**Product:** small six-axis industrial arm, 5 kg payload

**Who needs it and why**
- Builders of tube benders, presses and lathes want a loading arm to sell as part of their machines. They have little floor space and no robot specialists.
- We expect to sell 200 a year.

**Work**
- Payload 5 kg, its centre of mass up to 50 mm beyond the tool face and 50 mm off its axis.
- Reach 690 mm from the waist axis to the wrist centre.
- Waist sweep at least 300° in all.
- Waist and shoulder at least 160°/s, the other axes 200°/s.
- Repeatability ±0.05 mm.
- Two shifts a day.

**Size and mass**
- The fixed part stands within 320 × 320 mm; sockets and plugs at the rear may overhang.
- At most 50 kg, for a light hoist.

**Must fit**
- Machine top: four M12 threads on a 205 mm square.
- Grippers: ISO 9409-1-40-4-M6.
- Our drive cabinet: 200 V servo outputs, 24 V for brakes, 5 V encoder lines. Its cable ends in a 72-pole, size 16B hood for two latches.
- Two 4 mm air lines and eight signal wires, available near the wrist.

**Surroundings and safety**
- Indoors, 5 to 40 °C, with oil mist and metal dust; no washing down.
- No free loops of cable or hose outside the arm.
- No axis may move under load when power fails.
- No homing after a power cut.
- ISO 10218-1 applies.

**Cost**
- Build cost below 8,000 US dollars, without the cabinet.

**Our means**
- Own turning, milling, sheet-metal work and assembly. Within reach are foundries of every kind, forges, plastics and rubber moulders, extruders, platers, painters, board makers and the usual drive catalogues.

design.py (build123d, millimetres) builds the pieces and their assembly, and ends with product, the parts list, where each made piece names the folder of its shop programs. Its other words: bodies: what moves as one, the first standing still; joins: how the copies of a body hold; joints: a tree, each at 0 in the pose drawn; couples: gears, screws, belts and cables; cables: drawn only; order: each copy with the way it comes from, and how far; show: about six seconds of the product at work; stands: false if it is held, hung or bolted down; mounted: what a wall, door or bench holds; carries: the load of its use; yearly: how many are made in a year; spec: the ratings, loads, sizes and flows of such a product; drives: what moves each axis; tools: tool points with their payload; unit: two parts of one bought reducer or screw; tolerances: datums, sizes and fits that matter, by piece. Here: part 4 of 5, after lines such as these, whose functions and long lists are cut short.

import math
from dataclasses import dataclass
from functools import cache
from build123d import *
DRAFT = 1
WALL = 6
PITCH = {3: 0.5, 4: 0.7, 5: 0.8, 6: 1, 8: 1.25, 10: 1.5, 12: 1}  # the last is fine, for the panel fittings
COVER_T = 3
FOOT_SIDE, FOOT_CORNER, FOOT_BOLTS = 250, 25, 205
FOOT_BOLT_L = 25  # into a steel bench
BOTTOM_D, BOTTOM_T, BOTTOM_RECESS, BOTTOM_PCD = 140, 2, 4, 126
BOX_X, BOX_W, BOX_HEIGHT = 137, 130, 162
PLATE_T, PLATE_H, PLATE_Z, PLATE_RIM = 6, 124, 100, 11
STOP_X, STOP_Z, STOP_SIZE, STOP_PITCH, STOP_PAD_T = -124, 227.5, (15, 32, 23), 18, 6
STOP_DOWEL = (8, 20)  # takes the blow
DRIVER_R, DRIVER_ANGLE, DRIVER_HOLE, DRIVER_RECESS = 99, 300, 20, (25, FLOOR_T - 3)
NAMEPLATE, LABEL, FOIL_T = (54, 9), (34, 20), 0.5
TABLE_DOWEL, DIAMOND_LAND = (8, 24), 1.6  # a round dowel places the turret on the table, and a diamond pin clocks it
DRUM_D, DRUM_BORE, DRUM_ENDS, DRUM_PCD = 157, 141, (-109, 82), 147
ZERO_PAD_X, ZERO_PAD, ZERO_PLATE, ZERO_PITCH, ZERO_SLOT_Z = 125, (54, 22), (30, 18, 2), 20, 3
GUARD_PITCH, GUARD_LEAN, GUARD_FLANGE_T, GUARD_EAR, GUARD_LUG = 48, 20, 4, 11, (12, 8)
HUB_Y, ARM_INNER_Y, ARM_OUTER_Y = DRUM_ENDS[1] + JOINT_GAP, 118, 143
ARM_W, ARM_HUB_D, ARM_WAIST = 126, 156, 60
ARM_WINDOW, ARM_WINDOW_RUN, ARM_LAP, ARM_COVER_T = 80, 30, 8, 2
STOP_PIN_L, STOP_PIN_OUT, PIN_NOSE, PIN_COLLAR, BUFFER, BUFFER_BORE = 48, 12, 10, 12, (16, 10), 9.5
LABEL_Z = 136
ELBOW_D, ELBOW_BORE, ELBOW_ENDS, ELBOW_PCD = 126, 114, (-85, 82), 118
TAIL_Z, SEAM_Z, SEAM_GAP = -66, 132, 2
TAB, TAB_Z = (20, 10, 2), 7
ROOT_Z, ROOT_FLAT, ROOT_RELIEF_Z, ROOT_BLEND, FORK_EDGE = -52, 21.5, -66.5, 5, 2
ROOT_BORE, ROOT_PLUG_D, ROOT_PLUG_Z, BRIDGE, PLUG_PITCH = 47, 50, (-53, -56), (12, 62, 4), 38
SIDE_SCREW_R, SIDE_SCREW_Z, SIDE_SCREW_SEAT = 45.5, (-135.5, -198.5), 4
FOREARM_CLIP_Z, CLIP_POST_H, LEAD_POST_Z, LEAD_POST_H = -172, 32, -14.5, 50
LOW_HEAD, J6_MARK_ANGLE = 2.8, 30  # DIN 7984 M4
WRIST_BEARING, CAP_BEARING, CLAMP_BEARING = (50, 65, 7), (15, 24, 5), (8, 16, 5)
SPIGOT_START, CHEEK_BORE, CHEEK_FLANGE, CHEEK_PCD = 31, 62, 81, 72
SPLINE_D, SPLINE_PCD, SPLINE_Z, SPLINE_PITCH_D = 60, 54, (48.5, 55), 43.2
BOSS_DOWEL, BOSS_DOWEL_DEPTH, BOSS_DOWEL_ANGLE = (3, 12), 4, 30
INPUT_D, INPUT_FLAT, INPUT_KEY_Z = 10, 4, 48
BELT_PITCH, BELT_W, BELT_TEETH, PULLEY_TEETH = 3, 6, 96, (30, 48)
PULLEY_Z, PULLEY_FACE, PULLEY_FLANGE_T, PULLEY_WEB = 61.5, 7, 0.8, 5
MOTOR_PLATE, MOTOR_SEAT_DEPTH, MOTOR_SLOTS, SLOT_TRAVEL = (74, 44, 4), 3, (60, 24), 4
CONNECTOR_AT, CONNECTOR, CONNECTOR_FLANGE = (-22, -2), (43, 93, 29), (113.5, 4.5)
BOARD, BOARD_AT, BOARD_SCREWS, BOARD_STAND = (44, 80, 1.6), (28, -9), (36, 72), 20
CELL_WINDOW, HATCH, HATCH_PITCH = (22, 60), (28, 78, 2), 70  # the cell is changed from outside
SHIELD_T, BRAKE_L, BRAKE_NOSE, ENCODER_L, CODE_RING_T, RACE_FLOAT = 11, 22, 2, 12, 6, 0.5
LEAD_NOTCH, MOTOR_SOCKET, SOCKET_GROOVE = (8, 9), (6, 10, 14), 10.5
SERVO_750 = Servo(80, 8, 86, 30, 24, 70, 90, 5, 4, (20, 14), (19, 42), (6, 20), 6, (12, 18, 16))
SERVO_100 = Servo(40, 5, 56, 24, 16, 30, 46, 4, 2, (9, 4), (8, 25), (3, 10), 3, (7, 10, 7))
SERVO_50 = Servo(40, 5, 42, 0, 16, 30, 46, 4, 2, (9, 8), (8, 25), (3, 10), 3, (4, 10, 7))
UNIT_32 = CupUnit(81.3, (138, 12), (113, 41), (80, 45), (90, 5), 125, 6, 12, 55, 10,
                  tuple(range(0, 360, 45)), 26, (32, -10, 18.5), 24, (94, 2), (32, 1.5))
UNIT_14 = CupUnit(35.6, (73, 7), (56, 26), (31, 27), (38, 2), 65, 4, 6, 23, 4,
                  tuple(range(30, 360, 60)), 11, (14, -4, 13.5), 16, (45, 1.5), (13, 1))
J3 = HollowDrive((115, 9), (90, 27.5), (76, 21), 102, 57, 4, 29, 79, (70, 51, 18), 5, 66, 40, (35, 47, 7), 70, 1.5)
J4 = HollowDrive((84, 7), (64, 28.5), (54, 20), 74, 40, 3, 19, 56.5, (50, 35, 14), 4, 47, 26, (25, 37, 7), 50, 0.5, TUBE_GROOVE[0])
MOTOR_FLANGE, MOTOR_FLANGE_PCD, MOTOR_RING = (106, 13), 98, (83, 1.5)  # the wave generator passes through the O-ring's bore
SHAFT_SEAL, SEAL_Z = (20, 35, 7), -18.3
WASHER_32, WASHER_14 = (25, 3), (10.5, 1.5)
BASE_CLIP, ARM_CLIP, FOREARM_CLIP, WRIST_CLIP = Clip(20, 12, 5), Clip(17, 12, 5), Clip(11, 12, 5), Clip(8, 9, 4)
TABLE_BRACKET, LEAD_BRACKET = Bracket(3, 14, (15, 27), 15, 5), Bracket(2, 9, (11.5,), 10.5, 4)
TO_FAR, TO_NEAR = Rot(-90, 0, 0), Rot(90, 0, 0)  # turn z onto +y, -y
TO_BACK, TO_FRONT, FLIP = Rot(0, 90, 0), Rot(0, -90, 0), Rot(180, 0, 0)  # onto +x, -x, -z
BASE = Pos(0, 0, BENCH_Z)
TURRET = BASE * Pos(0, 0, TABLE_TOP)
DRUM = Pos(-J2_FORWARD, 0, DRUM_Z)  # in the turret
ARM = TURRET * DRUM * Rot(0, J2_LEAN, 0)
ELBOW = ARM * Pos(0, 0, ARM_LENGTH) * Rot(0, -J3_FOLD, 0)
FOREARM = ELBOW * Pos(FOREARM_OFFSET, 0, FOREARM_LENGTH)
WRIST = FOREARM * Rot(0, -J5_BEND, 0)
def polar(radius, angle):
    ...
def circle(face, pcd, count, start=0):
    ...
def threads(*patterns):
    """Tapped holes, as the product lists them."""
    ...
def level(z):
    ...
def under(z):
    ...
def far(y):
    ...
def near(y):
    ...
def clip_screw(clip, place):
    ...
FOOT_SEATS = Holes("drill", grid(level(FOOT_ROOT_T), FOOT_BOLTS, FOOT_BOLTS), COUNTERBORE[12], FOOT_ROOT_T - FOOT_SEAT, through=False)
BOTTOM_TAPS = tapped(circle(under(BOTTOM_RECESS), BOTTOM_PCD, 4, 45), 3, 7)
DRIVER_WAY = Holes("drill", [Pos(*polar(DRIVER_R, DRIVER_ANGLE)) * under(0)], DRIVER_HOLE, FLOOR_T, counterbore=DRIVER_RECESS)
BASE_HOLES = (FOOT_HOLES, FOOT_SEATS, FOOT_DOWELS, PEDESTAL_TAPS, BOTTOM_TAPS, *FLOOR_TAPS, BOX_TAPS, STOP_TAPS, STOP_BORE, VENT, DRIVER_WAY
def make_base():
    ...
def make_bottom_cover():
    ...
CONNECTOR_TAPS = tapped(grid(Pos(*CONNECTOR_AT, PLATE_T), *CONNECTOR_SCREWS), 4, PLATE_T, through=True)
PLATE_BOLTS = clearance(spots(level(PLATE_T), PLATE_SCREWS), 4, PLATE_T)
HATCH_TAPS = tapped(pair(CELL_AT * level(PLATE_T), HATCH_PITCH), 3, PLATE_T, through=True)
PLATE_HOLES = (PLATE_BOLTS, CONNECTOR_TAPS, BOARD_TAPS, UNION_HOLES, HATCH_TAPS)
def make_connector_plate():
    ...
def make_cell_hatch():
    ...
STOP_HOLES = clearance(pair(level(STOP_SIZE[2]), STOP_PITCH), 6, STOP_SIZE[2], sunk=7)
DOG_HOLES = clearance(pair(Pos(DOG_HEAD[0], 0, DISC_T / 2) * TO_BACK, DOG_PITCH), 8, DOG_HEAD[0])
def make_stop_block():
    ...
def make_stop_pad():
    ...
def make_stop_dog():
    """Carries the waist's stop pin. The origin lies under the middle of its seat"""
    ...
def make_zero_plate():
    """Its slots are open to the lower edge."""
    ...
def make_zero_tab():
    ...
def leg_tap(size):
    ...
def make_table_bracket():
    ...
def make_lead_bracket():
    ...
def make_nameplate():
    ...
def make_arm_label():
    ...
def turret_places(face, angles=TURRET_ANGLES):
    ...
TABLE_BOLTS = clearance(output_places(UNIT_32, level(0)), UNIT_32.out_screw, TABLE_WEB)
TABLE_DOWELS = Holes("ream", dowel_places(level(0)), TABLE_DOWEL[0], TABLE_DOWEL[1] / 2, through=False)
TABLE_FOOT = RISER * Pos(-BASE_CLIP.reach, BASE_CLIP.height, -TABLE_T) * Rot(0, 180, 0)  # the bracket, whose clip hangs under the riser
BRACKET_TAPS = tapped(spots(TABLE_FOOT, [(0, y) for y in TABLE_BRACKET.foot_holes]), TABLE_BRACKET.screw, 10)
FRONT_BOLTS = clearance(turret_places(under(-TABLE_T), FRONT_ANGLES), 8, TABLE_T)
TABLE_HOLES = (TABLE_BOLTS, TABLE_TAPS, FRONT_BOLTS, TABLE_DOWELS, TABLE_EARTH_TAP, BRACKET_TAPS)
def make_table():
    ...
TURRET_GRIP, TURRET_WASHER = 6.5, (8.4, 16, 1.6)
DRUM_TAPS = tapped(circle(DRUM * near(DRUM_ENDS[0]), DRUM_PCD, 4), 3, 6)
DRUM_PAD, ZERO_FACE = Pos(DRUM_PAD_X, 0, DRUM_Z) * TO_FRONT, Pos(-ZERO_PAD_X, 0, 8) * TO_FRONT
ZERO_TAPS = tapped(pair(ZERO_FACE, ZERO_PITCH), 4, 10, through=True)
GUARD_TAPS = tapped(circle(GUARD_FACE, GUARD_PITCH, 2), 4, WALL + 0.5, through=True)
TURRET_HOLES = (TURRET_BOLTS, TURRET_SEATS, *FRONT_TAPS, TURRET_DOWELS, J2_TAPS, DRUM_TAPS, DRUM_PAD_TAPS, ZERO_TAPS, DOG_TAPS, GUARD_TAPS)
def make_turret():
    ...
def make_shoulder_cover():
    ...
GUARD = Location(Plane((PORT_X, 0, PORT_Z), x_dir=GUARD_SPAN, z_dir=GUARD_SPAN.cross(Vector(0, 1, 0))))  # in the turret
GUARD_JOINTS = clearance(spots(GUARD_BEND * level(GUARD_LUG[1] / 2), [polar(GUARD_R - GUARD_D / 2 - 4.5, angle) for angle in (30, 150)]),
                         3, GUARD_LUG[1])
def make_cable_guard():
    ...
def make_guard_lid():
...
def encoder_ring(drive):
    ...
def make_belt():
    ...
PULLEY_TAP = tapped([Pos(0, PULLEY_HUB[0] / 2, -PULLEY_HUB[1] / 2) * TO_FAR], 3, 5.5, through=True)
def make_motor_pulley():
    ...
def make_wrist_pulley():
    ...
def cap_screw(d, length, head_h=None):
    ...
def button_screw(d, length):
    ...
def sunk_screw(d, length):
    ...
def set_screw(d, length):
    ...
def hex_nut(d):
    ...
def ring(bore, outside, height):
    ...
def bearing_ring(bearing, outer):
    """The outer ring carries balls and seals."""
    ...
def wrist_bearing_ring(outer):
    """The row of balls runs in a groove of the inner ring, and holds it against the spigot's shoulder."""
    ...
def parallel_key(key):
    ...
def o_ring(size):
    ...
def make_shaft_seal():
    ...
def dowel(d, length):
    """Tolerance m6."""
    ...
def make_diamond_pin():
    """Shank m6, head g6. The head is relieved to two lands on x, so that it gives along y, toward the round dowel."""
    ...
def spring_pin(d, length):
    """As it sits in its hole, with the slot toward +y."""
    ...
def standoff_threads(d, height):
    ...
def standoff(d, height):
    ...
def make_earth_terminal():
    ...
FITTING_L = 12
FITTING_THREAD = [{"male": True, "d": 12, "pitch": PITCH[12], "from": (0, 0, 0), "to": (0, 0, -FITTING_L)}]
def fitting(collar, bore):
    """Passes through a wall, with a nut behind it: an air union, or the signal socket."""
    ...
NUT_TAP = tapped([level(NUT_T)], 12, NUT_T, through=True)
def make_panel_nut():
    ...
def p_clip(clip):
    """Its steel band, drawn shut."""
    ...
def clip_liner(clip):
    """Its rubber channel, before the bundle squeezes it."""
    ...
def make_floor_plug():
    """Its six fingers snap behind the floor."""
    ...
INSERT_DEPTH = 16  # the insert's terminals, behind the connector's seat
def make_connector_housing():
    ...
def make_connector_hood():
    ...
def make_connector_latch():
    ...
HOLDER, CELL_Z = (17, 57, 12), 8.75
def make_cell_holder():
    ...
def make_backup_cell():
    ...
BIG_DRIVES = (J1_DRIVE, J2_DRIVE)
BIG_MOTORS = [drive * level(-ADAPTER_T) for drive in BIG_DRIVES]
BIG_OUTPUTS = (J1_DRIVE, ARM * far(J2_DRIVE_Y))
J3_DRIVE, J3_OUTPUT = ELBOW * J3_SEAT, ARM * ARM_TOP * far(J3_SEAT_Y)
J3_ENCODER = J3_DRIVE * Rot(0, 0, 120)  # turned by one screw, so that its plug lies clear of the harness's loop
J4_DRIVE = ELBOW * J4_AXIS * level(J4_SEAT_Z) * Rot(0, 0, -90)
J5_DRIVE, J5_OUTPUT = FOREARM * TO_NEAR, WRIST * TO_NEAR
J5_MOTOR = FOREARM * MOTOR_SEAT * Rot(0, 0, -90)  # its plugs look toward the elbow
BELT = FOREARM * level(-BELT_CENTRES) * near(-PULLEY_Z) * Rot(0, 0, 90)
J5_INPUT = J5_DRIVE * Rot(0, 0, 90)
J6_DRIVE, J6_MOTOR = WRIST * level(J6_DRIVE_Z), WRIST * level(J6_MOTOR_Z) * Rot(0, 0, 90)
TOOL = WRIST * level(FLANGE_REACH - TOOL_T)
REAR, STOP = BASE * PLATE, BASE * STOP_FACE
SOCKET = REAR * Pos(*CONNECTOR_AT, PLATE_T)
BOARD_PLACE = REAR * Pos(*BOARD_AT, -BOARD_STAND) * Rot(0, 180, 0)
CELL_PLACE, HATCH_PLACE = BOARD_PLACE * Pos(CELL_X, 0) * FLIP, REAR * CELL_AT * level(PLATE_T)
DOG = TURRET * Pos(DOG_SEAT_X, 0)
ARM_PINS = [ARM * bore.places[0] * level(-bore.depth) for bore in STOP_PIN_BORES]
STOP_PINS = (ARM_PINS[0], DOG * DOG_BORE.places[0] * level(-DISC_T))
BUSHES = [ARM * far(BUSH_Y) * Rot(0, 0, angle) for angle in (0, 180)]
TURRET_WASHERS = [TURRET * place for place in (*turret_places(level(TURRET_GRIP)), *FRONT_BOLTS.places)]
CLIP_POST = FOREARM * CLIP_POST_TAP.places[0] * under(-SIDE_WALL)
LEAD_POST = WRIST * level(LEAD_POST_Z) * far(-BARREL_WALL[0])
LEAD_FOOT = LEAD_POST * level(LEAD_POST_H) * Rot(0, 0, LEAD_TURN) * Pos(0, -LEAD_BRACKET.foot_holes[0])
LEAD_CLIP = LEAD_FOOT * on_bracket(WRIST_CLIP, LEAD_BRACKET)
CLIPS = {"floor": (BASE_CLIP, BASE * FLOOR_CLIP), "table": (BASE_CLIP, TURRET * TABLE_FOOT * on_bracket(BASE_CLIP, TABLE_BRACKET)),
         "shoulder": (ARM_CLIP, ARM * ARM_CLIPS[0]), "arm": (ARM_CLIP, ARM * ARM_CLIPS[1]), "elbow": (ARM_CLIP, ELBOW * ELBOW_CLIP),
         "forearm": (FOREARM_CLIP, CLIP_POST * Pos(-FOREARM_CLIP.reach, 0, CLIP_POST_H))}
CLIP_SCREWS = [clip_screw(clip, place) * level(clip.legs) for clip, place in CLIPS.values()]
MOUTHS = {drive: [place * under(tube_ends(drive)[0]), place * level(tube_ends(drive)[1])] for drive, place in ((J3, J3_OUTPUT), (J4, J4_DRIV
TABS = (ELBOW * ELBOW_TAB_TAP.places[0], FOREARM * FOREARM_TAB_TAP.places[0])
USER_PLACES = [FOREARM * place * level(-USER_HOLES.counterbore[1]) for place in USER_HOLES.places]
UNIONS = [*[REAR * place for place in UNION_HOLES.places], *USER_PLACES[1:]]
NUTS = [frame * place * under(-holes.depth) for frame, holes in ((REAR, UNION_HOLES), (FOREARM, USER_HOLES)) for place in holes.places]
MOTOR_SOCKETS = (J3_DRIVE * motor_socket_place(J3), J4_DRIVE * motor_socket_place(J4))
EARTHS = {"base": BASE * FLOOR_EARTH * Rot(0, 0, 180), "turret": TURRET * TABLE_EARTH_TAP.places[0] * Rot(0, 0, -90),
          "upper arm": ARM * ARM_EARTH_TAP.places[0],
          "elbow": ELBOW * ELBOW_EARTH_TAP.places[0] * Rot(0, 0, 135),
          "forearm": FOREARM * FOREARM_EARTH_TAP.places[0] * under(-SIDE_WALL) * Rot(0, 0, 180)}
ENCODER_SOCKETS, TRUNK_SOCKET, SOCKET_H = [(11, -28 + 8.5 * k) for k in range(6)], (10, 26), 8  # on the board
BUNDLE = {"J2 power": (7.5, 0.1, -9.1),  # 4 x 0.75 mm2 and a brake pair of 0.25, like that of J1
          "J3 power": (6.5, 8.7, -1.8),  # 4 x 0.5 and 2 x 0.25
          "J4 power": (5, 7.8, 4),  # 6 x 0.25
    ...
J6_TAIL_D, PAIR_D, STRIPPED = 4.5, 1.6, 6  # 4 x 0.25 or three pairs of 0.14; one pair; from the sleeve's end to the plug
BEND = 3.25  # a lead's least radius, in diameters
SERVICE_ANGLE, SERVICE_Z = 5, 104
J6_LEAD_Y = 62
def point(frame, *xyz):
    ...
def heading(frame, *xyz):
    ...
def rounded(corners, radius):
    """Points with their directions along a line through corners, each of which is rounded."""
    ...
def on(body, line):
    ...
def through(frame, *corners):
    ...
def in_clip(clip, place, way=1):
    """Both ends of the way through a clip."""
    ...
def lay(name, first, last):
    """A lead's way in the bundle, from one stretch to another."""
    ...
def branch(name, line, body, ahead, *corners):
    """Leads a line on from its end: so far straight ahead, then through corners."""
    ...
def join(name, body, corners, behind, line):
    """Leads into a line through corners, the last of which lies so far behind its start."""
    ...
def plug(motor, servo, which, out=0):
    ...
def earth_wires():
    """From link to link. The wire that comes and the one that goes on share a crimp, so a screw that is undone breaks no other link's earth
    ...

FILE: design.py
def drive_leads(j, place, drive):
    """From the windings and the brake of a hollow drive to its socket."""
    x, z, brake_z = motor_socket_place(drive).position.X, drive.shield_z + LEAD_NOTCH[1] - 2.5, drive.brake_z - 3
    leads = {f"{j} phase {phase}": rounded(through(place, (drive.shoulder / 2 - 1, y, z), (x, y, z), (x, y, drive.shield_z)), 4.9)
             for phase, y in zip("UVW", (-2, 0, 2))}
    leads[f"{j} brake"] = [(point(place, x, MOTOR_SOCKET[1] / 2, brake_z), heading(place, 0, 1, 0)),
                           (point(place, *polar(drive.brake_d / 2 + 0.5, 35), brake_z), heading(place, *polar(1, 145), 0))]
    return {name: (1.5, on("elbow", line)) for name, line in leads.items()}


def j6_lead(which):
    """From the fork at the forearm's clip past the J5 motor, in a bow under the cheek cover, and in along the wrist's axis to a clip on the wrist.
    The 240 between the clips take the twist of J5."""
    name, apart = ("J5 and J6 power", "J5 and J6 encoder")[which], (1 - 2 * which) * J6_TAIL_D / 2
    _, fork, ahead = lay(name, "forearm", "forearm")[-1]
    held = [("wrist", place + heading(WRIST, 0, 0, apart), way) for place, way in in_clip(WRIST_CLIP, LEAD_CLIP, -1)]
    line = rounded([fork, fork + ahead * 8,
                    *through(FOREARM, (-28 - apart, 20, -118), (-28 - apart, J6_LEAD_Y - 3, -80), (22 - apart, J6_LEAD_Y + apart, -42)),
                    held[0][1] + Vector(0, J6_LEAD_Y + apart - held[0][1].Y, 0), held[0][1]], BEND * J6_TAIL_D)
    return [*on("forearm", line[:-1]), *held, ("wrist", plug(J6_MOTOR, SERVO_50, which), held[0][2])]


def harness():
    rear, j3_plug, j4_plug = BOX_X + PLATE_T - INSERT_DEPTH, J3_ENCODER * encoder_plug(J3), J4_DRIVE * encoder_plug(J4)
    sockets = [point(BOARD_PLACE, x, y, BOARD[2] + SOCKET_H) for x, y in (*ENCODER_SOCKETS, TRUNK_SOCKET)]
    sources = {f"{axes} encoder": socket for axes, socket in zip(("J2", "J3", "J4", "J5 and J6"), sockets[1:])}
    sources |= {f"air {k + 1}": point(UNIONS[k], 0, 0, -FITTING_L) for k in range(2)}
    # where each lead leaves the bundle, and its way from there to its plug
    ends = {
        "J2 power": ("table", "turret", 20, plug(BIG_MOTORS[1], SERVO_750, 0, 15), plug(BIG_MOTORS[1], SERVO_750, 0)),
        "J2 encoder": ("table", "turret", 25, point(TURRET, -95, -25, 34), plug(BIG_MOTORS[1], SERVO_750, 1, 15), plug(BIG_MOTORS[1], SERVO_750, 1)),
        "J3 power": ("elbow", "elbow", 5, *through(MOTOR_SOCKETS[0], (0, 0, -MOTOR_SOCKET[2] - 5), (0, 0, -MOTOR_SOCKET[2]))),
        "J3 encoder": ("elbow", "elbow", 15, *through(ELBOW, (15, -21, -40), (15, -68, -40)), *through(j3_plug, (0, 0, -15.5), (0, 0, 0))),
        "J4 power": ("elbow", "elbow", 27, *through(MOTOR_SOCKETS[1], (0, 0, -62), (0, 0, -MOTOR_SOCKET[2]))),
        "J4 encoder": ("elbow", "elbow", 18, *through(j4_plug, (0, 0, -26), (0, 0, 0))),
        **{f"J5 and J6 {kind}": ("forearm", "forearm", 10, plug(J5_MOTOR, SERVO_100, which, 10), plug(J5_MOTOR, SERVO_100, which))
           for which, kind in enumerate(("power", "encoder"))},
        **{name: ("forearm", "forearm", 10, *through(place, (0, 0, -FITTING_L - 18), (0, 0, -FITTING_L)))
           for name, place in zip(("signals", "air 1", "air 2"), USER_PLACES)}}
    lines = {name: branch(name, lay(name, "service loop" if name in sources else "insert", last), *way) for name, (last, *way) in ends.items()}
    for name, source in sources.items():
        x, behind = {"air 1": (104, 18), "air 2": (84, 12)}.get(name, (90, 18))
        lines[name] = join(name, "base", [source, Vector(x, source.Y, source.Z)], behind, lines[name])
    cables = {name: (BUNDLE[name][0], line) for name, line in lines.items()}
    stripped = heading(BOARD_PLACE, 0, 0, STRIPPED)
    pair = on("base", rounded([sockets[5], sockets[5] + stripped, sockets[4] + stripped], BEND * PAIR_D))
    cables |= {"J6 power": (J6_TAIL_D, j6_lead(0)), "J6 encoder": (J6_TAIL_D, j6_lead(1)), "J6 encoder data pair": (PAIR_D, pair)}
    # the J1 motor's leads have loops of their own, on the other side of the pedestal
    for which, (kind, source, x, z) in enumerate((("power", point(BASE, rear, -9, SERVICE_Z + 22), 74, 20), ("encoder", sockets[0], 90, 7))):
        d, end = BUNDLE[f"J2 {kind}"][0], plug(BIG_MOTORS[0], SERVO_750, which)
        cables[f"J1 {kind}"] = d, on("base", rounded([source, Vector(x, source.Y, source.Z), Vector(70, 66, source.Z + z), Vector(70, 66, end.Z),
                                                      Vector(82, 0, end.Z), end], BEND * d))
    turns = through(BASE, *[(x, CONNECTOR_AT[0], SERVICE_Z + 12) for x in (87, rear)])
    cables["encoder trunk"] = 6, on("base", rounded([sockets[6], Vector(87, sockets[6].Y, sockets[6].Z), *turns], BEND * 6))
    cables |= earth_wires() | drive_leads("J3", J3_DRIVE, J3) | drive_leads("J4", J4_DRIVE, J4)
    colours = {"power": "black rubber", "encoder": "green plastic", "air": "blue plastic", "earth": "yellow plastic"}
    return [{"name": name, "d": d, "finish": next((finish for word, finish in colours.items() if word in name), "grey plastic"),
             "through": [[body, [round(v, 2) for v in place], [round(v, 3) for v in way]] for body, place, way in line]}
            for name, (d, line) in cables.items()]


# ================================================================ assembly
def placed(piece, frame, places, lift=0):
    """A copy at each place of a link, lifted along the place's z."""
    return [frame * place * level(lift) * piece for place in places]


SMALL_KEYS = (J5_MOTOR * key_place(SERVO_100.shaft[0], SERVO_100.key, SERVO_100.key_z), J5_INPUT * key_place(INPUT_D, SERVO_100.key, INPUT_KEY_Z),
              J6_MOTOR * key_place(SERVO_50.shaft[0], SERVO_50.key, SERVO_50.key_z))

if __name__ == "__main__":
    assembly = Compound(children=[
        # base
        BASE * make_base(),  # Base-1
        *placed(cap_screw(12, FOOT_BOLT_L, 7), BASE, FOOT_SEATS.places, -FOOT_SEATS.depth),  # Foot bolt
        BASE * under(BOTTOM_RECESS) * make_bottom_cover(),  # Bottom cover-1
        *placed(button_screw(3, 8), BASE, BOTTOM_TAPS.places, BOTTOM_T),  # Bottom cover screw
        BASE * DRIVER_WAY.places[0] * level(-DRIVER_RECESS[1]) * make_floor_plug(),  # Floor plug-1
        BASE * Pos(0, 0, NAMEPLATE[1] / 2 + 0.5) * near(-FOOT_SIDE / 2) * make_nameplate(),  # Nameplate-1
        STOP * make_stop_block(),  # Stop block-1
        *[STOP * Pos(0, side * STOP_SIZE[1] / 2, STOP_SIZE[2] / 2) * Rot(90, 0, 0) * level(-STOP_PAD_T * (side > 0)) * make_stop_pad() for side in (-1, 1)],  # Stop pad
        *placed(cap_screw(6, 25), STOP, STOP_HOLES.places, -STOP_HOLES.counterbore[1]),  # Stop block screw
        STOP * level(-STOP_DOWEL[1] / 2) * dowel(*STOP_DOWEL),  # Stop dowel-1
        REAR * make_connector_plate(),  # Connector plate-1
        *placed(cap_screw(4, 12), REAR, PLATE_BOLTS.places),  # Connector plate screw
        SOCKET * make_connector_housing(),  # Connector housing-1
        SOCKET * make_connector_hood(),  # Connector hood-1
        *[SOCKET * Rot(0, 0, angle) * make_connector_latch() for angle in (0, 180)],  # Connector latch
        *placed(cap_screw(4, 10), REAR, CONNECTOR_TAPS.places, CONNECTOR_FLANGE[1]),  # Connector screw
        *placed(standoff(3, BOARD_STAND), BOARD_PLACE, BOARD_HOLES.places, -BOARD[2] - BOARD_STAND),  # Board standoff
        BOARD_PLACE * make_encoder_board(),  # Encoder board-1
        *placed(button_screw(3, 6), BOARD_PLACE, BOARD_HOLES.places),  # Board screw
        CELL_PLACE * make_cell_holder(),  # Cell holder-1
        CELL_PLACE * level(CELL_Z) * TO_FAR * make_backup_cell(),  # Backup cell-1
        HATCH_PLACE * make_cell_hatch(),  # Cell hatch-1
        *placed(button_screw(3, 6), REAR, HATCH_TAPS.places, HATCH[2]),  # Cell hatch screw
        *placed(fitting(10, 4), Location(), UNIONS),  # Air union
        *placed(make_panel_nut(), Location(), NUTS),  # Panel nut
        *placed(make_earth_terminal(), Location(), EARTHS.values()),  # Earth terminal
        *placed(cap_screw(4, 8), Location(), EARTHS.values(), 0.8),  # Earth screw
        # the harness's clips
        *[place * p_clip(clip) for clip, place in CLIPS.values() if clip is BASE_CLIP],  # P-clip 20
        *[place * clip_liner(clip) for clip, place in CLIPS.values() if clip is BASE_CLIP],  # Clip liner 20
        *[place * p_clip(clip) for clip, place in CLIPS.values() if clip is ARM_CLIP],  # P-clip 17
        *[place * clip_liner(clip) for clip, place in CLIPS.values() if clip is ARM_CLIP],  # Clip liner 17
        CLIPS["forearm"][1] * p_clip(FOREARM_CLIP),  # P-clip 11-1
        CLIPS["forearm"][1] * clip_liner(FOREARM_CLIP),  # Clip liner 11-1
        *placed(ring(5.3, 10, 1), Location(), CLIP_SCREWS),  # Clip washer
        *placed(cap_screw(5, 10), Location(), CLIP_SCREWS, 1),  # Clip screw
        TURRET * TABLE_FOOT * make_table_bracket(),  # Table bracket-1
        *placed(cap_screw(5, 12), TURRET, BRACKET_TAPS.places, TABLE_BRACKET.t),  # Table bracket screw
        CLIP_POST * standoff(5, CLIP_POST_H),  # Clip post-1
        LEAD_POST * standoff(4, LEAD_POST_H),  # Lead post-1
        LEAD_FOOT * make_lead_bracket(),  # Lead bracket-1
        LEAD_POST * level(LEAD_POST_H + LEAD_BRACKET.t) * button_screw(4, 8),  # Lead bracket screw-1
        LEAD_CLIP * p_clip(WRIST_CLIP),  # P-clip 8-1
        LEAD_CLIP * clip_liner(WRIST_CLIP),  # Clip liner 8-1
        clip_screw(WRIST_CLIP, LEAD_CLIP) * level(WRIST_CLIP.legs) * button_screw(4, 6),  # Lead clip screw-1
        # the drives of J1 and J2
        *placed(make_motor_adapter(), Location(), BIG_DRIVES),  # Motor adapter
        *placed(make_motor_flange(), Location(), BIG_DRIVES),  # Motor flange
        *placed(o_ring(MOTOR_RING), Location(), BIG_DRIVES, (FLANGE_Z + RING_GROOVE[1]) / 2),  # Motor O-ring
        *[place for drive in BIG_DRIVES for place in placed(cap_screw(4, 18), drive, MOTOR_FLANGE_HOLES[0].places)],  # Motor flange screw
        *placed(make_shaft_seal(), Location(), BIG_DRIVES, SEAL_Z),  # Shaft seal
        *placed(servo_stator(SERVO_750), Location(), BIG_MOTORS),  # 750 W motor stator
        *placed(servo_brake(SERVO_750), Location(), BIG_MOTORS),  # 750 W motor brake
        *placed(servo_encoder(SERVO_750), Location(), BIG_MOTORS),  # 750 W motor encoder
        *placed(servo_rotor(SERVO_750), Location(), BIG_MOTORS),  # 750 W motor rotor
        *[place for motor in BIG_MOTORS for place in placed(cap_screw(5, 16), motor, motor_places(SERVO_750, under(-SERVO_750.flange_t)))],  # 750 W motor screw
        *[motor * key_place(SERVO_750.shaft[0], SERVO_750.key, SERVO_750.key_z) * parallel_key(SERVO_750.key) for motor in BIG_MOTORS],  # Key 6
        *placed(cup_housing(UNIT_32), Location(), BIG_DRIVES),  # Reducer 32 housing
        *placed(cup_output(UNIT_32), Location(), BIG_OUTPUTS),  # Reducer 32 output
        *placed(cup_generator(UNIT_32, SERVO_750), Location(), BIG_DRIVES),  # Reducer 32 wave generator
        *placed(o_ring(UNIT_32.ring), Location(), BIG_DRIVES, 0.39 * UNIT_32.ring[1]),  # Adapter O-ring
        *placed(o_ring(UNIT_32.out_ring), Location(), BIG_OUTPUTS, UNIT_32.output[1] - 0.39 * UNIT_32.out_ring[1]),  # Output O-ring
        *placed(make_end_washer(), Location(), BIG_DRIVES, UNIT_32.hub[2]),  # End washer
        *placed(cap_screw(6, 16), Location(), BIG_DRIVES, UNIT_32.hub[2] + WASHER_32[1]),  # End screw
        *[place for drive in BIG_DRIVES for place in placed(cap_screw(6, 45), drive, unit_places(UNIT_32))],  # Reducer 32 screw
        *[*placed(cap_screw(10, 25), TURRET, TABLE_BOLTS.places), *placed(cap_screw(10, 25), ARM, J2_BOLTS.places)],  # Output bolt
        # turret
        TURRET * make_table(),  # Table-1
        TURRET * TABLE_DOWELS.places[0] * level(-TABLE_DOWELS.depth) * dowel(*TABLE_DOWEL),  # Dowel-1
        TURRET * TABLE_DOWELS.places[1] * level(-TABLE_DOWELS.depth) * make_diamond_pin(),  # Diamond pin-1
        TURRET * make_turret(),  # Turret-1
        *placed(ring(*TURRET_WASHER), Location(), TURRET_WASHERS),  # Turret washer
        *placed(cap_screw(8, 20), TURRET, turret_places(level(TURRET_GRIP)), TURRET_WASHER[2]),  # Turret screw
        *placed(cap_screw(8, 30), TURRET, FRONT_BOLTS.places, TURRET_WASHER[2]),  # Turret front screw
        TURRET * ZERO_FACE * Pos(-ZERO_SLOT_Z, 0) * make_zero_plate(),  # Zero plate-1
        *placed(cap_screw(4, 10), TURRET, ZERO_TAPS.places, ZERO_PLATE[2]),  # Zero plate screw
        DOG * make_stop_dog(),  # Stop dog-1
        *placed(cap_screw(8, 25), DOG, DOG_HOLES.places),  # Stop dog screw
        TURRET * DRUM * near(DRUM_ENDS[0]) * make_shoulder_cover(),  # Shoulder cover-1
        *placed(button_screw(3, 8), TURRET, DRUM_TAPS.places, COVER_T),  # Shoulder cover screw
        TURRET * GUARD * make_cable_guard(),  # Cable guard-1
        TURRET * GUARD * make_guard_lid(),  # Guard lid-1
        *placed(cap_screw(3, 12), TURRET * GUARD, GUARD_JOINTS.places),  # Guard lid screw

        *placed(FLIP * hex_nut(3), TURRET * GUARD, GUARD_JOINTS.places, -GUARD_LUG[1]),  # Guard nut
        *placed(ring(4.3, 9, 0.8), TURRET, GUARD_TAPS.places, GUARD_FLANGE_T),  # Guard washer
        *placed(cap_screw(4, 12), TURRET, GUARD_TAPS.places, GUARD_FLANGE_T + 0.8),  # Guard screw
        # upper arm
        ARM * make_upper_arm(),  # Upper arm-1
        ARM * ARM_WINDOWS[1] * level(-ARM_COVER_T) * make_arm_cover(),  # Arm cover-1
        *placed(make_port_cover(), ARM * ARM_WINDOWS[0], (level(-ARM_COVER_T), Rot(0, 180, 0))),  # Port cover
        *placed(make_bush_felt(), Location(), BUSHES),  # Bush felt
        *placed(make_port_bush(), Location(), BUSHES),  # Port bush
        *[place for bush in BUSHES for place in placed(button_screw(3, 12), bush, bush_places(under(-ARM_COVER_T)))],  # Port bush screw
        *placed(button_screw(3, 8), ARM, ARM_TAPS.places, ARM_COVER_T),  # Arm cover screw
        ARM * Pos(-ARM_W / 2, ARM_OUTER_Y, LABEL_Z) * Rot(0, 0, DRAFT) * TO_FRONT * Pos(0, -3 - LABEL[1] / 2) * make_arm_label(),  # Arm label-1
        *placed(make_stop_pin(), Location(), STOP_PINS),  # Stop pin
        ARM_PINS[1] * make_elbow_stop_pin(),  # Elbow stop pin-1
        *placed(make_stop_buffer(), Location(), ARM_PINS, STOP_PIN_L - BUFFER[1]),  # Stop buffer
        # elbow
        ELBOW * make_elbow_housing(),  # Elbow housing-1
        ELBOW * near(ELBOW_ENDS[0]) * make_elbow_cover(),  # Elbow cover-1
        *placed(button_screw(3, 8), ELBOW, ELBOW_TAPS.places, COVER_T),  # Elbow cover screw
        ELBOW * J4_AXIS * under(TAIL_Z) * make_tail_cover(),  # Tail cover-1
        *placed(button_screw(3, 8), ELBOW, TAIL_TAPS.places, COVER_T),  # Tail cover screw
        *placed(make_zero_tab(), Location(), TABS),  # Zero tab
        *placed(button_screw(3, 8), Location(), TABS, TAB[2]),  # Zero tab screw
        *placed(make_motor_socket(), Location(), MOTOR_SOCKETS),  # Motor socket
        # the hollow drive of J3
        J3_DRIVE * hollow_housing(J3),  # J3 reducer housing-1
        J3_OUTPUT * hollow_output(J3),  # J3 reducer output-1
        J3_DRIVE * hollow_input(J3),  # J3 reducer input-1
        *placed(cap_screw(4, 16), J3_DRIVE, circle(level(J3.flange[1]), J3.pcd, 12)),  # J3 reducer screw
        *placed(cap_screw(4, 16), ARM, J3_BOLTS.places),  # J3 output screw
        J3_DRIVE * make_j3_rotor_shaft(),  # J3 rotor shaft-1
        *placed(set_screw(4, 6), J3_DRIVE, set_screw_taps(J3).places, -0.5),  # J3 set screw
        J3_DRIVE * make_j3_stator_housing(),  # J3 stator housing-1
        J3_DRIVE * frameless_stator(J3),  # J3 motor stator-1
        J3_DRIVE * frameless_windings(J3),  # J3 motor windings-1
        J3_DRIVE * frameless_rotor(J3),  # J3 motor rotor-1
        J3_DRIVE * make_j3_end_shield(),  # J3 end shield-1
        *placed(cap_screw(4, 65), J3_DRIVE, tie_places(J3, under(J3.brake_z))),  # J3 tie screw
        J3_DRIVE * level(J3.race_z) * bearing_ring(J3.bearing, True),  # J3 bearing outer ring-1
        J3_DRIVE * level(J3.race_z) * bearing_ring(J3.bearing, False),  # J3 bearing inner ring-1
        J3_DRIVE * brake_body(J3),  # J3 brake-1
        J3_DRIVE * brake_disc(J3),  # J3 brake disc-1
        J3_ENCODER * encoder_head(J3),  # J3 encoder-1
        J3_DRIVE * encoder_ring(J3),  # J3 encoder ring-1
        *placed(cap_screw(3, 30), J3_DRIVE, brake_places(J3, under(J3.encoder_z))),  # J3 brake screw
        *placed(cap_screw(3, 16), J3_DRIVE, encoder_places(J3, under(J3.end_z))),  # J3 encoder screw
        J3_DRIVE * Pos(J3.ring_bore / 2 + 5, 0, J3.ring_z + CODE_RING_T / 2) * TO_BACK * set_screw(3, 5),  # J3 ring screw-1
        J3_OUTPUT * level(tube_ends(J3)[0]) * make_j3_cable_tube(),  # J3 cable tube-1
        *placed(make_j3_mouth_ring(), Location(), MOUTHS[J3]),  # J3 mouth ring
        # the hollow drive of J4
        J4_DRIVE * hollow_housing(J4),  # J4 reducer housing-1
        J4_DRIVE * hollow_output(J4),  # J4 reducer output-1
        J4_DRIVE * hollow_input(J4),  # J4 reducer input-1
        *placed(cap_screw(3, 12), J4_DRIVE, circle(level(J4.flange[1]), J4.pcd, 12)),  # J4 reducer screw
        *placed(cap_screw(3, 14), FOREARM, circle(level(J4_WEB_Z), J4.out_pcd, 12)),  # J4 output screw
        J4_DRIVE * make_j4_rotor_shaft(),  # J4 rotor shaft-1
        *placed(set_screw(4, 6), J4_DRIVE, set_screw_taps(J4).places, -0.5),  # J4 set screw
        J4_DRIVE * make_j4_stator_housing(),  # J4 stator housing-1
        J4_DRIVE * frameless_stator(J4),  # J4 motor stator-1
        J4_DRIVE * frameless_windings(J4),  # J4 motor windings-1
        J4_DRIVE * frameless_rotor(J4),  # J4 motor rotor-1
        J4_DRIVE * make_j4_end_shield(),  # J4 end shield-1
        *placed(cap_screw(3, 60), J4_DRIVE, tie_places(J4, under(J4.brake_z))),  # J4 tie screw
        J4_DRIVE * level(J4.race_z) * bearing_ring(J4.bearing, True),  # J4 bearing outer ring-1
        J4_DRIVE * level(J4.race_z) * bearing_ring(J4.bearing, False),  # J4 bearing inner ring-1
        J4_DRIVE * brake_body(J4),  # J4 brake-1
        J4_DRIVE * brake_disc(J4),  # J4 brake disc-1
        J4_DRIVE * encoder_head(J4),  # J4 encoder-1
        J4_DRIVE * encoder_ring(J4),  # J4 encoder ring-1
        *placed(cap_screw(3, 30), J4_DRIVE, brake_places(J4, under(J4.encoder_z))),  # J4 brake screw
        *placed(cap_screw(3, 16), J4_DRIVE, encoder_places(J4, under(J4.end_z))),  # J4 encoder screw
        J4_DRIVE * Pos(J4.ring_bore / 2 + 5, 0, J4.ring_z + CODE_RING_T / 2) * TO_BACK * set_screw(3, 5),  # J4 ring screw-1
        J4_DRIVE * level(tube_ends(J4)[0]) * make_j4_cable_tube(),  # J4 cable tube-1
        *placed(make_j4_mouth_ring(), Location(), MOUTHS[J4]),  # J4 mouth ring
        # forearm
        FOREARM * make_forearm(),  # Forearm-1
        FOREARM * level(ROOT_PLUG_Z[1]) * make_root_plug(),  # Root plug-1
        FOREARM * level(ROOT_Z - WALL - BRIDGE[2]) * make_plug_bridge(),  # Plug bridge-1
        *placed(sunk_screw(3, 10), FOREARM * level(ROOT_PLUG_Z[1]), PLUG_HOLES.places),  # Root plug screw
        USER_PLACES[0] * fitting(12, 8),  # Signal socket-1
        FOREARM * NEAR_SIDE * make_belt_cover(),  # Belt cover-1
        FOREARM * FAR_SIDE * make_cheek_cover(),  # Cheek cover-1
        *placed(cap_screw(3, 8), FOREARM, NEAR_TAPS.places + FAR_TAPS.places, SIDE_SCREW_SEAT),  # Side cover screw
        # the drive of J5
        FOREARM * MOTOR_SEAT * make_motor_plate(),  # Motor plate-1
        *placed(button_screw(4, 10), FOREARM, MOTOR_TAPS.places, MOTOR_PLATE[2]),  # Motor plate screw
        J5_MOTOR * servo_stator(SERVO_100),  # 100 W motor stator-1
        J5_MOTOR * servo_brake(SERVO_100),  # 100 W motor brake-1
        J5_MOTOR * servo_encoder(SERVO_100),  # 100 W motor encoder-1
        J5_MOTOR * servo_rotor(SERVO_100),  # 100 W motor rotor-1
        *placed(FLIP * cap_screw(4, 10), J5_MOTOR, motor_places(SERVO_100, level(-SERVO_100.flange_t))),  # 100 W motor screw
        *[place * parallel_key(SERVO_100.key) for place in SMALL_KEYS],  # Key 3
        BELT * make_motor_pulley(),  # Motor pulley-1
        BELT * PULLEY_TAP.places[0] * set_screw(3, 5),  # Pulley set screw-1
        BELT * level(PULLEY_FLANGE_T + (PULLEY_FACE - BELT_W) / 2) * make_belt(),  # Belt-1
        J5_INPUT * level(PULLEY_Z) * make_wrist_pulley(),  # Wrist pulley-1
        J5_INPUT * level(PULLEY_Z + PULLEY_WEB) * ring(4.3, 12, 1),  # Pulley washer-1
        J5_INPUT * level(PULLEY_Z + PULLEY_WEB + 1) * button_screw(4, 8),  # Pulley screw-1
        J5_INPUT * make_input_shaft(),  # Input shaft-1
        J5_INPUT * level(CLAMP_TOP) * make_spacer_ring(),  # Spacer ring-1
        J5_INPUT * make_j5_wave_generator(),  # J5 wave generator-1
        J5_DRIVE * make_j5_circular_spline(),  # J5 circular spline-1
        J5_OUTPUT * make_j5_flexspline(),  # J5 flexspline-1
        J5_OUTPUT * make_flexspline_clamp(),  # Flexspline clamp-1
        *placed(Rot(0, 0, BOSS_DOWEL_ANGLE) * spring_pin(*BOSS_DOWEL), WRIST, BOSS_DOWELS.places, -BOSS_DOWEL_DEPTH),  # Flexspline dowel
        *placed(sunk_screw(4, 16), WRIST, BOSS_HOLES.places),  # Flexspline screw
        J5_DRIVE * level(CLAMP_RACE) * bearing_ring(CLAMP_BEARING, True),  # Clamp bearing outer ring-1
        J5_DRIVE * level(CLAMP_RACE) * bearing_ring(CLAMP_BEARING, False),  # Clamp bearing inner ring-1
        J5_DRIVE * level(SPLINE_Z[1]) * bearing_ring(CAP_BEARING, True),  # Cap bearing outer ring-1
        J5_DRIVE * level(SPLINE_Z[1]) * bearing_ring(CAP_BEARING, False),  # Cap bearing inner ring-1
        J5_DRIVE * make_bearing_cap(),  # Bearing cap-1
        *placed(cap_screw(3, 14), J5_DRIVE, CAP_HOLES.places, -CAP_HOLES.counterbore[1]),  # Cap screw
        J5_DRIVE * make_gear_housing(),  # Gear housing-1
        *placed(sunk_screw(3, 10), J5_DRIVE, GEAR_HOUSING_HOLES[0].places),  # Gear housing screw
        FOREARM * far(SHIM_SEAT) * make_trunnion_shim(),  # Trunnion shim-1
        FOREARM * TO_FAR * make_trunnion(),  # Trunnion-1
        *placed(sunk_screw(3, 8), FOREARM * TO_FAR, TRUNNION_HOLES.places),  # Trunnion screw
        *placed(wrist_bearing_ring(True), FOREARM, (TO_NEAR, TO_FAR), SPIGOT_START),  # Wrist bearing outer ring
        *placed(wrist_bearing_ring(False), FOREARM, (TO_NEAR, TO_FAR), SPIGOT_START),  # Wrist bearing inner ring
        # wrist and the drive of J6
        WRIST * make_wrist_body(),  # Wrist body-1
        WRIST * make_neck(),  # Neck-1
        J6_MOTOR * servo_stator(SERVO_50),  # 50 W motor stator-1
        J6_MOTOR * servo_encoder(SERVO_50),  # 50 W motor encoder-1
        J6_MOTOR * servo_rotor(SERVO_50),  # 50 W motor rotor-1
        *placed(cap_screw(4, 10), WRIST, NECK_HOLES[1].places, SERVO_50.flange_t),  # 50 W motor screw
        J6_DRIVE * cup_housing(UNIT_14),  # Reducer 14 housing-1
        J6_DRIVE * make_j6_bearing_ring(),  # Reducer 14 bearing ring-1
        J6_DRIVE * cup_output(UNIT_14),  # Reducer 14 output-1
        J6_DRIVE * Rot(0, 0, 90) * cup_generator(UNIT_14, SERVO_50),  # Reducer 14 wave generator-1
        J6_DRIVE * level(0.39 * UNIT_14.ring[1]) * o_ring(UNIT_14.ring),  # Neck O-ring-1
        J6_DRIVE * level(UNIT_14.hub[2]) * make_small_end_washer(),  # Small end washer-1
        J6_DRIVE * level(UNIT_14.hub[2] + WASHER_14[1]) * cap_screw(3, 8),  # Small end screw-1
        *placed(cap_screw(4, 40), J6_DRIVE, unit_places(UNIT_14)),  # Reducer 14 screw
        TOOL * level(-0.39 * UNIT_14.out_ring[1]) * o_ring(UNIT_14.out_ring),  # Flange O-ring-1
        TOOL * make_tool_flange(),  # Tool flange-1
        *placed(cap_screw(4, 10, LOW_HEAD), TOOL, TOOL_BOLTS.places, -TOOL_BOLTS.counterbore[1]),  # Tool flange screw
    ])


# ================================================================ product
PAINT, ANODISED, BLACK_STEEL, ZINC = "#c9ccd6 paint", "aluminium", "blackened steel", "zinc steel"
# The castings are heat treated to T6 before they are milled, for which the plans have no step
CAST, BAR, SHEET, STEEL, MILD = "aluminium A356", "aluminium 6061-T6", "aluminium 5052-H32", "steel C45", "mild steel S235"


def made(name, material, finish, *patterns):
    entry = {"folder": name.lower().replace(" ", "_"), "material": material, "finish": finish}
    return {name: entry | ({"threads": threads(*patterns)} if threads(*patterns) else {})}


def standard(size, *names):
    return {name: {"bought": size, **({"finish": BLACK_STEEL} if size.startswith("ISO") else {})} for name in names}


def unit(bought, *parts):
    """The pieces of one bought unit: name, material, finish, grams, and threads if it has any."""
    return {name: {"bought": bought, "material": material, "finish": finish, "grams": grams, **({"threads": more[0]} if more else {})}
            for name, material, finish, grams, *more in parts}


def servo_pieces(name, servo, rating, grams):
    parts = [(f"{name} motor stator", "aluminium", "black paint", grams[0]),
             (f"{name} motor rotor", "steel", "bright steel", grams[1], threads(shaft_tap(servo))),
             (f"{name} motor encoder", "PBT-GF30", "#8c1d18 plastic", grams[2])]
    return unit(f"AC servo motor {name}, 200 V, {rating}, 3000 rpm, shaft seal, {'24 V spring brake, ' * bool(servo.brake)}17 bit multi-turn encoder",
                *parts, *[(f"{name} motor brake", "steel", "grey steel", weight) for weight in grams[3:]])


def bearing_pieces(name, bought, grams):
    return unit(bought, (f"{name} bearing outer ring", "bearing steel", "ground steel", 0.65 * grams),
                (f"{name} bearing inner ring", "bearing steel", "ground steel", 0.35 * grams))


def clip_pieces(clip, band, liner):
    return unit(f"rubber-lined steel clip DIN3016, {clip.d} mm, band {clip.width} wide, M{clip.screw}",
                (f"P-clip {clip.d}", "steel", ZINC, band), (f"Clip liner {clip.d}", "rubber EPDM", "black rubber", liner))


def hollow_pieces(j, drive, reducer, motor, brake, bearing, grams, tube):
    housing, output, shaft, stator, windings, rotor, brake_case, race = grams
    return (made(f"{j} rotor shaft", STEEL, BLACK_STEEL, set_screw_taps(drive)) | made(f"{j} stator housing", BAR, ANODISED)
            | made(f"{j} end shield", BAR, ANODISED, *end_shield_holes(drive))
            | made(f"{j} cable tube", *tube) | made(f"{j} mouth ring", "acetal (POM)", "white plastic") | bearing_pieces(j, bearing, race)
            | unit(f"strain wave reducer, hollow unit {reducer}, bore {drive.bore}, crossed roller output",
                   (f"{j} reducer housing", "alloy steel", "grey steel", housing, threads(hollow_taps(drive)[0])),
                   (f"{j} reducer output", "bearing steel", "bright steel", output, threads(hollow_taps(drive)[1])),
                   (f"{j} reducer input", "alloy steel", "bright steel", shaft))
            | unit(f"frameless servo motor {drive.stator[0]} x {drive.stator[2]}, bore {drive.rotor_bore}, 200 V, {motor}, 3000 rpm",
                   (f"{j} motor stator", "laminated silicon steel", "steel", stator),
                   (f"{j} motor windings", "copper, potted", "copper", windings),
                   (f"{j} motor rotor", "steel ring with neodymium magnets", "nickel", rotor))
            | unit(f"spring-applied brake {brake} N m, 24 V, bore {drive.bearing[0]}",
                   (f"{j} brake", "steel", ZINC, brake_case, threads(encoder_taps(drive))),
                   (f"{j} brake disc", "friction lining on steel", "brown plastic", 12))
            | unit(f"absolute kit encoder, head {drive.brake_d}, 17 bit multi-turn, 5 V", (f"{j} encoder", "aluminium", "#8c1d18 paint", 40))
            | unit(f"code ring {drive.ring_d} x {drive.ring_bore} on a hub with set screw",
                   (f"{j} encoder ring", "aluminium", ANODISED, 15, threads(ring_tap(drive)))))


PIECES = (
    made("Base", CAST, PAINT, *BASE_HOLES)
    | made("Table", BAR, PAINT, *TABLE_HOLES)
    | made("Turret", CAST, PAINT, *TURRET_HOLES)
    | made("Upper arm", CAST, PAINT, *ARM_HOLES)
    | made("Elbow housing", CAST, PAINT, *ELBOW_HOLES)
    | made("Forearm", CAST, PAINT, *FOREARM_HOLES)
    | made("Belt cover", CAST, PAINT)
    | made("Cheek cover", CAST, PAINT)
    | made("Wrist body", BAR, PAINT, NECK_TAPS, LEAD_POST_TAP)
    | made("Neck", BAR, ANODISED, *NECK_HOLES)
    | made("Tool flange", STEEL, BLACK_STEEL, *TOOL_HOLES)
    | made("Bottom cover", SHEET, PAINT)
    | made("Shoulder cover", SHEET, PAINT)
    | made("Arm cover", SHEET, PAINT)
    | made("Port cover", SHEET, PAINT)
    | made("Port bush", "acetal (POM)", "black plastic", BUSH_TAPS)
    | made("Elbow cover", SHEET, PAINT)
    | made("Tail cover", SHEET, PAINT)
    | made("Connector plate", SHEET, "black paint", *PLATE_HOLES)
    | made("Cell hatch", SHEET, "black paint")
    | made("Nameplate", SHEET, "dark grey paint")
    | made("Arm label", SHEET, "black paint")
    | made("Cable guard", "PA6-GF30", "black plastic")
    | made("Guard lid", "PA6-GF30", "black plastic")
    | made("Stop block", STEEL, ZINC)
    | made("Stop dog", STEEL, ZINC)
    | made("Stop pin", MILD, BLACK_STEEL)
    | made("Elbow stop pin", MILD, BLACK_STEEL)
    | made("Stop pad", "rubber NBR", "grey rubber")
    | made("Stop buffer", "rubber NBR", "black rubber")
    | made("Zero plate", MILD, ZINC)
    | made("Zero tab", MILD, ZINC)
    | made("Table bracket", MILD, ZINC, leg_tap(TABLE_BRACKET))
    | made("Lead bracket", MILD, ZINC, leg_tap(LEAD_BRACKET))
    | made("Motor adapter", BAR, ANODISED, *ADAPTER_HOLES)
    | made("Motor flange", BAR, ANODISED, *MOTOR_FLANGE_HOLES)
    | made("End washer", MILD, BLACK_STEEL)
    | made("Small end washer", MILD, BLACK_STEEL)
    | made("Root plug", SHEET, PAINT)
    | made("Plug bridge", MILD, ZINC, BRIDGE_TAPS)
    | made("Gear housing", STEEL, BLACK_STEEL, *GEAR_HOUSING_HOLES)
    | made("Trunnion", STEEL, BLACK_STEEL)
    | made("Trunnion shim", "stainless steel 304", "stainless steel")
    | made("Flexspline clamp", STEEL, BLACK_STEEL, CLAMP_TAPS)
    | made("Bearing cap", BAR, ANODISED)
    | made("Input shaft", STEEL, BLACK_STEEL, INPUT_TAP)
    | made("Spacer ring", STEEL, BLACK_STEEL)
    | made("Motor plate", MILD, ZINC, *MOTOR_PLATE_HOLES)
    | made("Encoder board", "FR4", "green")
    | servo_pieces("750 W", SERVO_750, "2.4 N m, peak 7.2", (1600, 600, 150, 650))
    | servo_pieces("100 W", SERVO_100, "0.32 N m, peak 0.95", (290, 80, 40, 190))
    | servo_pieces("50 W", SERVO_50, "0.16 N m, peak 0.48", (220, 60, 40))
    | unit("strain wave reducer, housed unit 32, 100 to 1, 137 N m, peak 333, crossed roller output",
           ("Reducer 32 housing", "alloy steel", "grey steel", 1950),
           ("Reducer 32 output", "bearing steel", "bright steel", 800, threads(output_taps(UNIT_32))),
           ("Reducer 32 wave generator", "bearing steel", "bright steel", 450))
    | unit("strain wave reducer, housed unit 14, 50 to 1, 5.4 N m, peak 18, crossed roller output",
           ("Reducer 14 housing", "alloy steel", "#d9dce4 paint", 370), ("Reducer 14 bearing ring", "bearing steel", BLACK_STEEL, 30),
           ("Reducer 14 output", "bearing steel", BLACK_STEEL, 65, threads(output_taps(UNIT_14))),
           ("Reducer 14 wave generator", "bearing steel", "bright steel", 50))
    | unit("strain wave reducer, high-torque cup component set 17, 50 to 1, 21 N m, peak 44", ("J5 circular spline", "cast iron", "grey steel", 65),
           ("J5 flexspline", "alloy steel", "bright steel", 30),
           ("J5 wave generator", "bearing steel", "bright steel", 55))
    | hollow_pieces("J3", J3, "25, 80 to 1, 63 N m, peak 137", "400 W, 1.25 N m, peak 3.5", 1.5,
                    "ball bearing 6807-2RS, 35 x 47 x 7", (1400, 430, 230, 215, 55, 112, 330, 30), (BAR, ANODISED))
    | hollow_pieces("J4", J4, "17, 80 to 1, 22 N m, peak 43", "130 W, 0.42 N m, peak 1.2", 0.5,
                    "ball bearing 6805-2RS, 25 x 37 x 7", (680, 200, 120, 92, 23, 50, 170, 22), ("stainless steel 304", "stainless steel"))
    | bearing_pieces("Wrist", "ball bearing 6810-2RS, 50 x 65 x 7", 52)
    | bearing_pieces("Cap", "ball bearing 6802-2RS, 15 x 24 x 5", 7)
    | bearing_pieces("Clamp", "ball bearing 688-ZZ, 8 x 16 x 5", 4)
    | unit("timing pulley HTD 3M, 30 teeth, 6 mm belt, bore 8, keyway", ("Motor pulley", "aluminium", ANODISED, 17, threads(PULLEY_TAP)))
    | unit("timing pulley HTD 3M, 48 teeth, 6 mm belt, D bore 10", ("Wrist pulley", "aluminium", ANODISED, 28))
    | {"Belt": {"bought": "timing belt round-tooth 3 mm, 6 wide, endless, 288 long, 96 teeth", "material": "rubber",
                "finish": "black rubber", "grams": 4, "flexible": True}}
    | unit("rotary shaft seal 20 x 35 x 7, type A, FKM", ("Shaft seal", "rubber", "black rubber", 10))
    | unit("greased wool felt strip 3 x 5, cut 52 long", ("Bush felt", "wool felt", "grey plastic", 0.2))
    | unit("parallel key DIN6885 A 6 x 6 x 20", ("Key 6", "steel C45", "steel", 5))
    | unit("parallel key DIN6885 A 3 x 3 x 10", ("Key 3", "steel C45", "steel", 0.65))
    | unit("heavy-duty connector 16B, 72 poles and earth, 250 V 10 A, two latches", ("Connector housing", "aluminium", "#5b5566 paint", 330),
           ("Connector hood", "aluminium", "#5b5566 paint", 290),
           ("Connector latch", "PC", "black plastic", 20))
    | unit("bulkhead push-in union M12 x 1, 4 mm tube, 10 bar", ("Air union", "brass", "nickel", 14, FITTING_THREAD))
    | unit("circular connector M12 A, 8 pins, panel, 30 V 2 A", ("Signal socket", "brass", "nickel", 15, FITTING_THREAD))
    | unit("panel nut M12 x 1, 17 across flats", ("Panel nut", "brass", "nickel", 4, threads(NUT_TAP)))
    | clip_pieces(BASE_CLIP, 8.2, 2.1) | clip_pieces(ARM_CLIP, 7.3, 1.8) | clip_pieces(FOREARM_CLIP, 5.6, 1.2) | clip_pieces(WRIST_CLIP, 3.4, 0.7)
    | unit("hole plug 20 mm, flat head 24, panel 0.8 to 3.2", ("Floor plug", "PA6", "black plastic", 1.3))
    | unit("latching wire-to-wire socket, 6 poles, 250 V 8 A", ("Motor socket", "PA6", "black plastic", 2))
    | unit("hexagon standoff M3 x 20, male-female", ("Board standoff", "brass", "brass", 4, standoff_threads(3, BOARD_STAND)))
    | unit(f"hexagon standoff M5 x {CLIP_POST_H}, male-female", ("Clip post", "steel", ZINC, 14, standoff_threads(5, CLIP_POST_H)))
    | unit("hexagon standoff M4 x 50, male-female", ("Lead post", "steel", ZINC, 16, standoff_threads(4, LEAD_POST_H)))
    | unit("hardened dowel pin ISO8734 8x20", ("Stop dowel", "steel", "ground steel", 8))
    | unit("low head socket screw DIN7984 M4x10",
           ("Tool flange screw", "steel", BLACK_STEEL, 1.5, [{"male": True, "d": 4, "pitch": PITCH[4], "from": (0, 0, 0), "to": (0, 0, -10)}]))
    | unit("toothed ring terminal M4, for two wires of 1.5 mm2", ("Earth terminal", "copper", "tin", 1))
    | unit("battery holder 1 x AA, solder pins", ("Cell holder", "PP", "black plastic", 4))
    | unit("lithium primary cell ER14505, 3.6 V", ("Backup cell", "steel", "purple plastic", 18))
    | unit("low head socket screw DIN7984 M12x25",
           ("Foot bolt", "steel", BLACK_STEEL, 33, [{"male": True, "d": 12, "pitch": 1.75, "from": (0, 0, 0), "to": (0, 0, -FOOT_BOLT_L)}]))
    | standard("ORING 94x2", "Adapter O-ring")
    | standard("ORING 32x1.5", "Output O-ring")
    | standard("ORING 45x1.5", "Neck O-ring")
    | standard("ORING 13x1", "Flange O-ring")
    | standard("ORING 83x1.5", "Motor O-ring")
    | standard("ISO2338 8x24", "Dowel")
    | unit("diamond locating pin 8 x 24, shank m6, head g6, hardened", ("Diamond pin", "steel", "ground steel", 8))
    | {"Flexspline dowel": {"bought": "slotted spring pin ISO 8752 3 x 12, heavy duty, 6.32 kN", "material": "spring steel",
                            "finish": "oiled spring steel", "grams": 0.4, "flexible": True}}
    | standard("ISO7089 M4", "Guard washer")
    | standard("ISO7089 M5", "Clip washer")
    | standard("ISO7089 M8", "Turret washer")

    | standard("ISO4032 M3", "Guard nut")
    | unit("large washer ISO7093 M4", ("Pulley washer", "steel", ZINC, 1))
    | standard("ISO7380 M3x8", "Bottom cover screw", "Shoulder cover screw", "Arm cover screw",
               "Elbow cover screw", "Tail cover screw", "Zero tab screw")
    | standard("ISO7380 M3x6", "Board screw", "Cell hatch screw")
    | standard("ISO7380 M3x12", "Port bush screw")
    | standard("ISO7380 M4x6", "Lead clip screw")
    | standard("ISO7380 M4x8", "Lead bracket screw", "Pulley screw")
    | standard("ISO7380 M4x10", "Motor plate screw")
    | standard("ISO4026 M4x6", "J3 set screw", "J4 set screw")
    | standard("ISO4026 M3x5", "Pulley set screw", "J3 ring screw", "J4 ring screw")
    | standard("ISO10642 M4x16", "Flexspline screw")
    | standard("ISO10642 M3x10", "Gear housing screw", "Root plug screw")
    | standard("ISO10642 M3x8", "Trunnion screw")
    | standard("ISO4762 M3x8", "Side cover screw", "Small end screw")
    | standard("ISO4762 M3x12", "J4 reducer screw", "Guard lid screw")
    | standard("ISO4762 M3x14", "J4 output screw", "Cap screw")
    | standard("ISO4762 M3x16", "J3 encoder screw", "J4 encoder screw")
    | standard("ISO4762 M3x30", "J3 brake screw", "J4 brake screw")
    | standard("ISO4762 M3x60", "J4 tie screw")
    | standard("ISO4762 M4x8", "Earth screw")
    | standard("ISO4762 M4x10", "Connector screw", "Zero plate screw", "100 W motor screw", "50 W motor screw")
    | standard("ISO4762 M4x12", "Guard screw", "Connector plate screw")
    | standard("ISO4762 M4x16", "J3 reducer screw", "J3 output screw")
    | standard("ISO4762 M4x18", "Motor flange screw")
    | standard("ISO4762 M4x40", "Reducer 14 screw")
    | standard("ISO4762 M4x65", "J3 tie screw")
    | standard("ISO4762 M5x10", "Clip screw")
    | standard("ISO4762 M5x12", "Table bracket screw")
    | standard("ISO4762 M5x16", "750 W motor screw")
    | standard("ISO4762 M6x16", "End screw")
    | standard("ISO4762 M6x25", "Stop block screw")
    | standard("ISO4762 M6x45", "Reducer 32 screw")
    | standard("ISO4762 M8x20", "Turret screw")
    | standard("ISO4762 M8x25", "Stop dog screw")
    | standard("ISO4762 M8x30", "Turret front screw")
    | standard("ISO4762 M10x25", "Output bolt"))


def copies(name, count, batch=1):
    """The names of so many copies; batch 2 is the next so many."""
    return [f"{name}-{count * (batch - 1) + k + 1}" for k in range(count)]


def each(*names, n=1):
    return [f"{name}-{n}" for name in names]


def earth(n):
    return each("Earth terminal", "Earth screw", n=n)


def clipped(where):
    """The copies of a clip: band, liner, washer and screw."""
    size, n = CLIPS[where][0], list(CLIPS).index(where) + 1
    return [*each(f"P-clip {size.d}", f"Clip liner {size.d}", n=[other for other, _ in CLIPS.values()][:n].count(size)),
            *each("Clip washer", "Clip screw", n=n)]


def clip_batches(where):
    band, liner, washer, screw = clipped(where)
    return [band, liner], [washer], [screw]


def big_fixed(n):
    return [*each("Motor adapter", "Motor flange", "Motor O-ring", "Shaft seal", "750 W motor stator", "750 W motor brake", "750 W motor encoder",
                  "Reducer 32 housing", "Adapter O-ring", n=n),
            *copies("750 W motor screw", 4, n), *copies("Motor flange screw", 4, n), *copies("Reducer 32 screw", 12, n)]


def big_rotor(n):
    return each("750 W motor rotor", "Key 6", "Reducer 32 wave generator", "End washer", "End screw", n=n)


def big_output(n):
    return [*each("Reducer 32 output", "Output O-ring", n=n), *copies("Output bolt", 8, n)]


def hollow_fixed(j):
    return [*[f"{j} {part}-1" for part in ("reducer housing", "stator housing", "motor stator", "motor windings",
                                           "end shield", "bearing outer ring", "brake", "encoder")],
            *copies(f"{j} reducer screw", 12), *copies(f"{j} tie screw", 4), *copies(f"{j} brake screw", 3), *copies(f"{j} encoder screw", 3)]


def hollow_rotor(j):
    return [*[f"{j} {part}-1" for part in ("reducer input", "rotor shaft", "motor rotor", "bearing inner ring", "brake disc", "encoder ring",
                                           "ring screw")],
            *copies(f"{j} set screw", 2)]


def hollow_out(j):
    return [*each(f"{j} reducer output", f"{j} cable tube"), *copies(f"{j} mouth ring", 2), *copies(f"{j} output screw", 12)]


BODIES = {
    "base": ["Base-1"],
    "turret": [*each("Table", "Turret", "Zero plate", "Stop dog", "Shoulder cover", "Cable guard", "Guard lid", "Table bracket"),
               *big_output(1), *big_fixed(2), *each("Dowel", "Diamond pin"), *copies("Turret screw", 6), *copies("Zero plate screw", 2),
               *copies("Turret front screw", 3), *copies("Turret washer", 9), "Stop pin-2",
               *copies("Stop dog screw", 2), *copies("Shoulder cover screw", 4), *copies("Guard screw", 2), *copies("Guard washer", 2),
               *copies("Guard lid screw", 2), *copies("Guard nut", 2), *copies("Table bracket screw", 2), *clipped("table"), *earth(2)],
    "upper arm": [*each("Upper arm", "Arm cover", "Arm label", "Stop pin", "Elbow stop pin"), *copies("Port cover", 2), *copies("Port bush", 2),
                  *copies("Bush felt", 2), *copies("Port bush screw", 4), *big_output(2), *hollow_out("J3"),
                  *copies("Arm cover screw", 8), *copies("Stop buffer", 2), *clipped("shoulder"), *clipped("arm"), *earth(3)],
    "elbow": [*each("Elbow housing", "Elbow cover", "Tail cover", "Zero tab", "Zero tab screw"), *hollow_fixed("J3"), *hollow_fixed("J4"),
              *copies("Elbow cover screw", 4), *copies("Tail cover screw", 4), *copies("Motor socket", 2), *clipped("elbow"), *earth(4)],
    "forearm": [*each("Forearm", "Root plug", "Signal socket", "Belt cover", "Cheek cover", "Motor plate", "100 W motor stator",
                      "100 W motor brake", "100 W motor encoder", "Belt", "J5 circular spline", "Bearing cap",
                      "Cap bearing outer ring", "Gear housing", "Trunnion", "Trunnion shim", "Plug bridge", "Clip post"),
                *hollow_out("J4"), *clipped("forearm"), *copies("Root plug screw", 2),
                *each("Zero tab", "Zero tab screw", n=2), *copies("Air union", 2, 2), *copies("Side cover screw", 8), *copies("Motor plate screw", 4),
                *copies("100 W motor screw", 2), *copies("Cap screw", 8), *copies("Gear housing screw", 6), *copies("Trunnion screw", 6),
                *copies("Wrist bearing inner ring", 2), *copies("Panel nut", 5)[2:], *earth(5)],
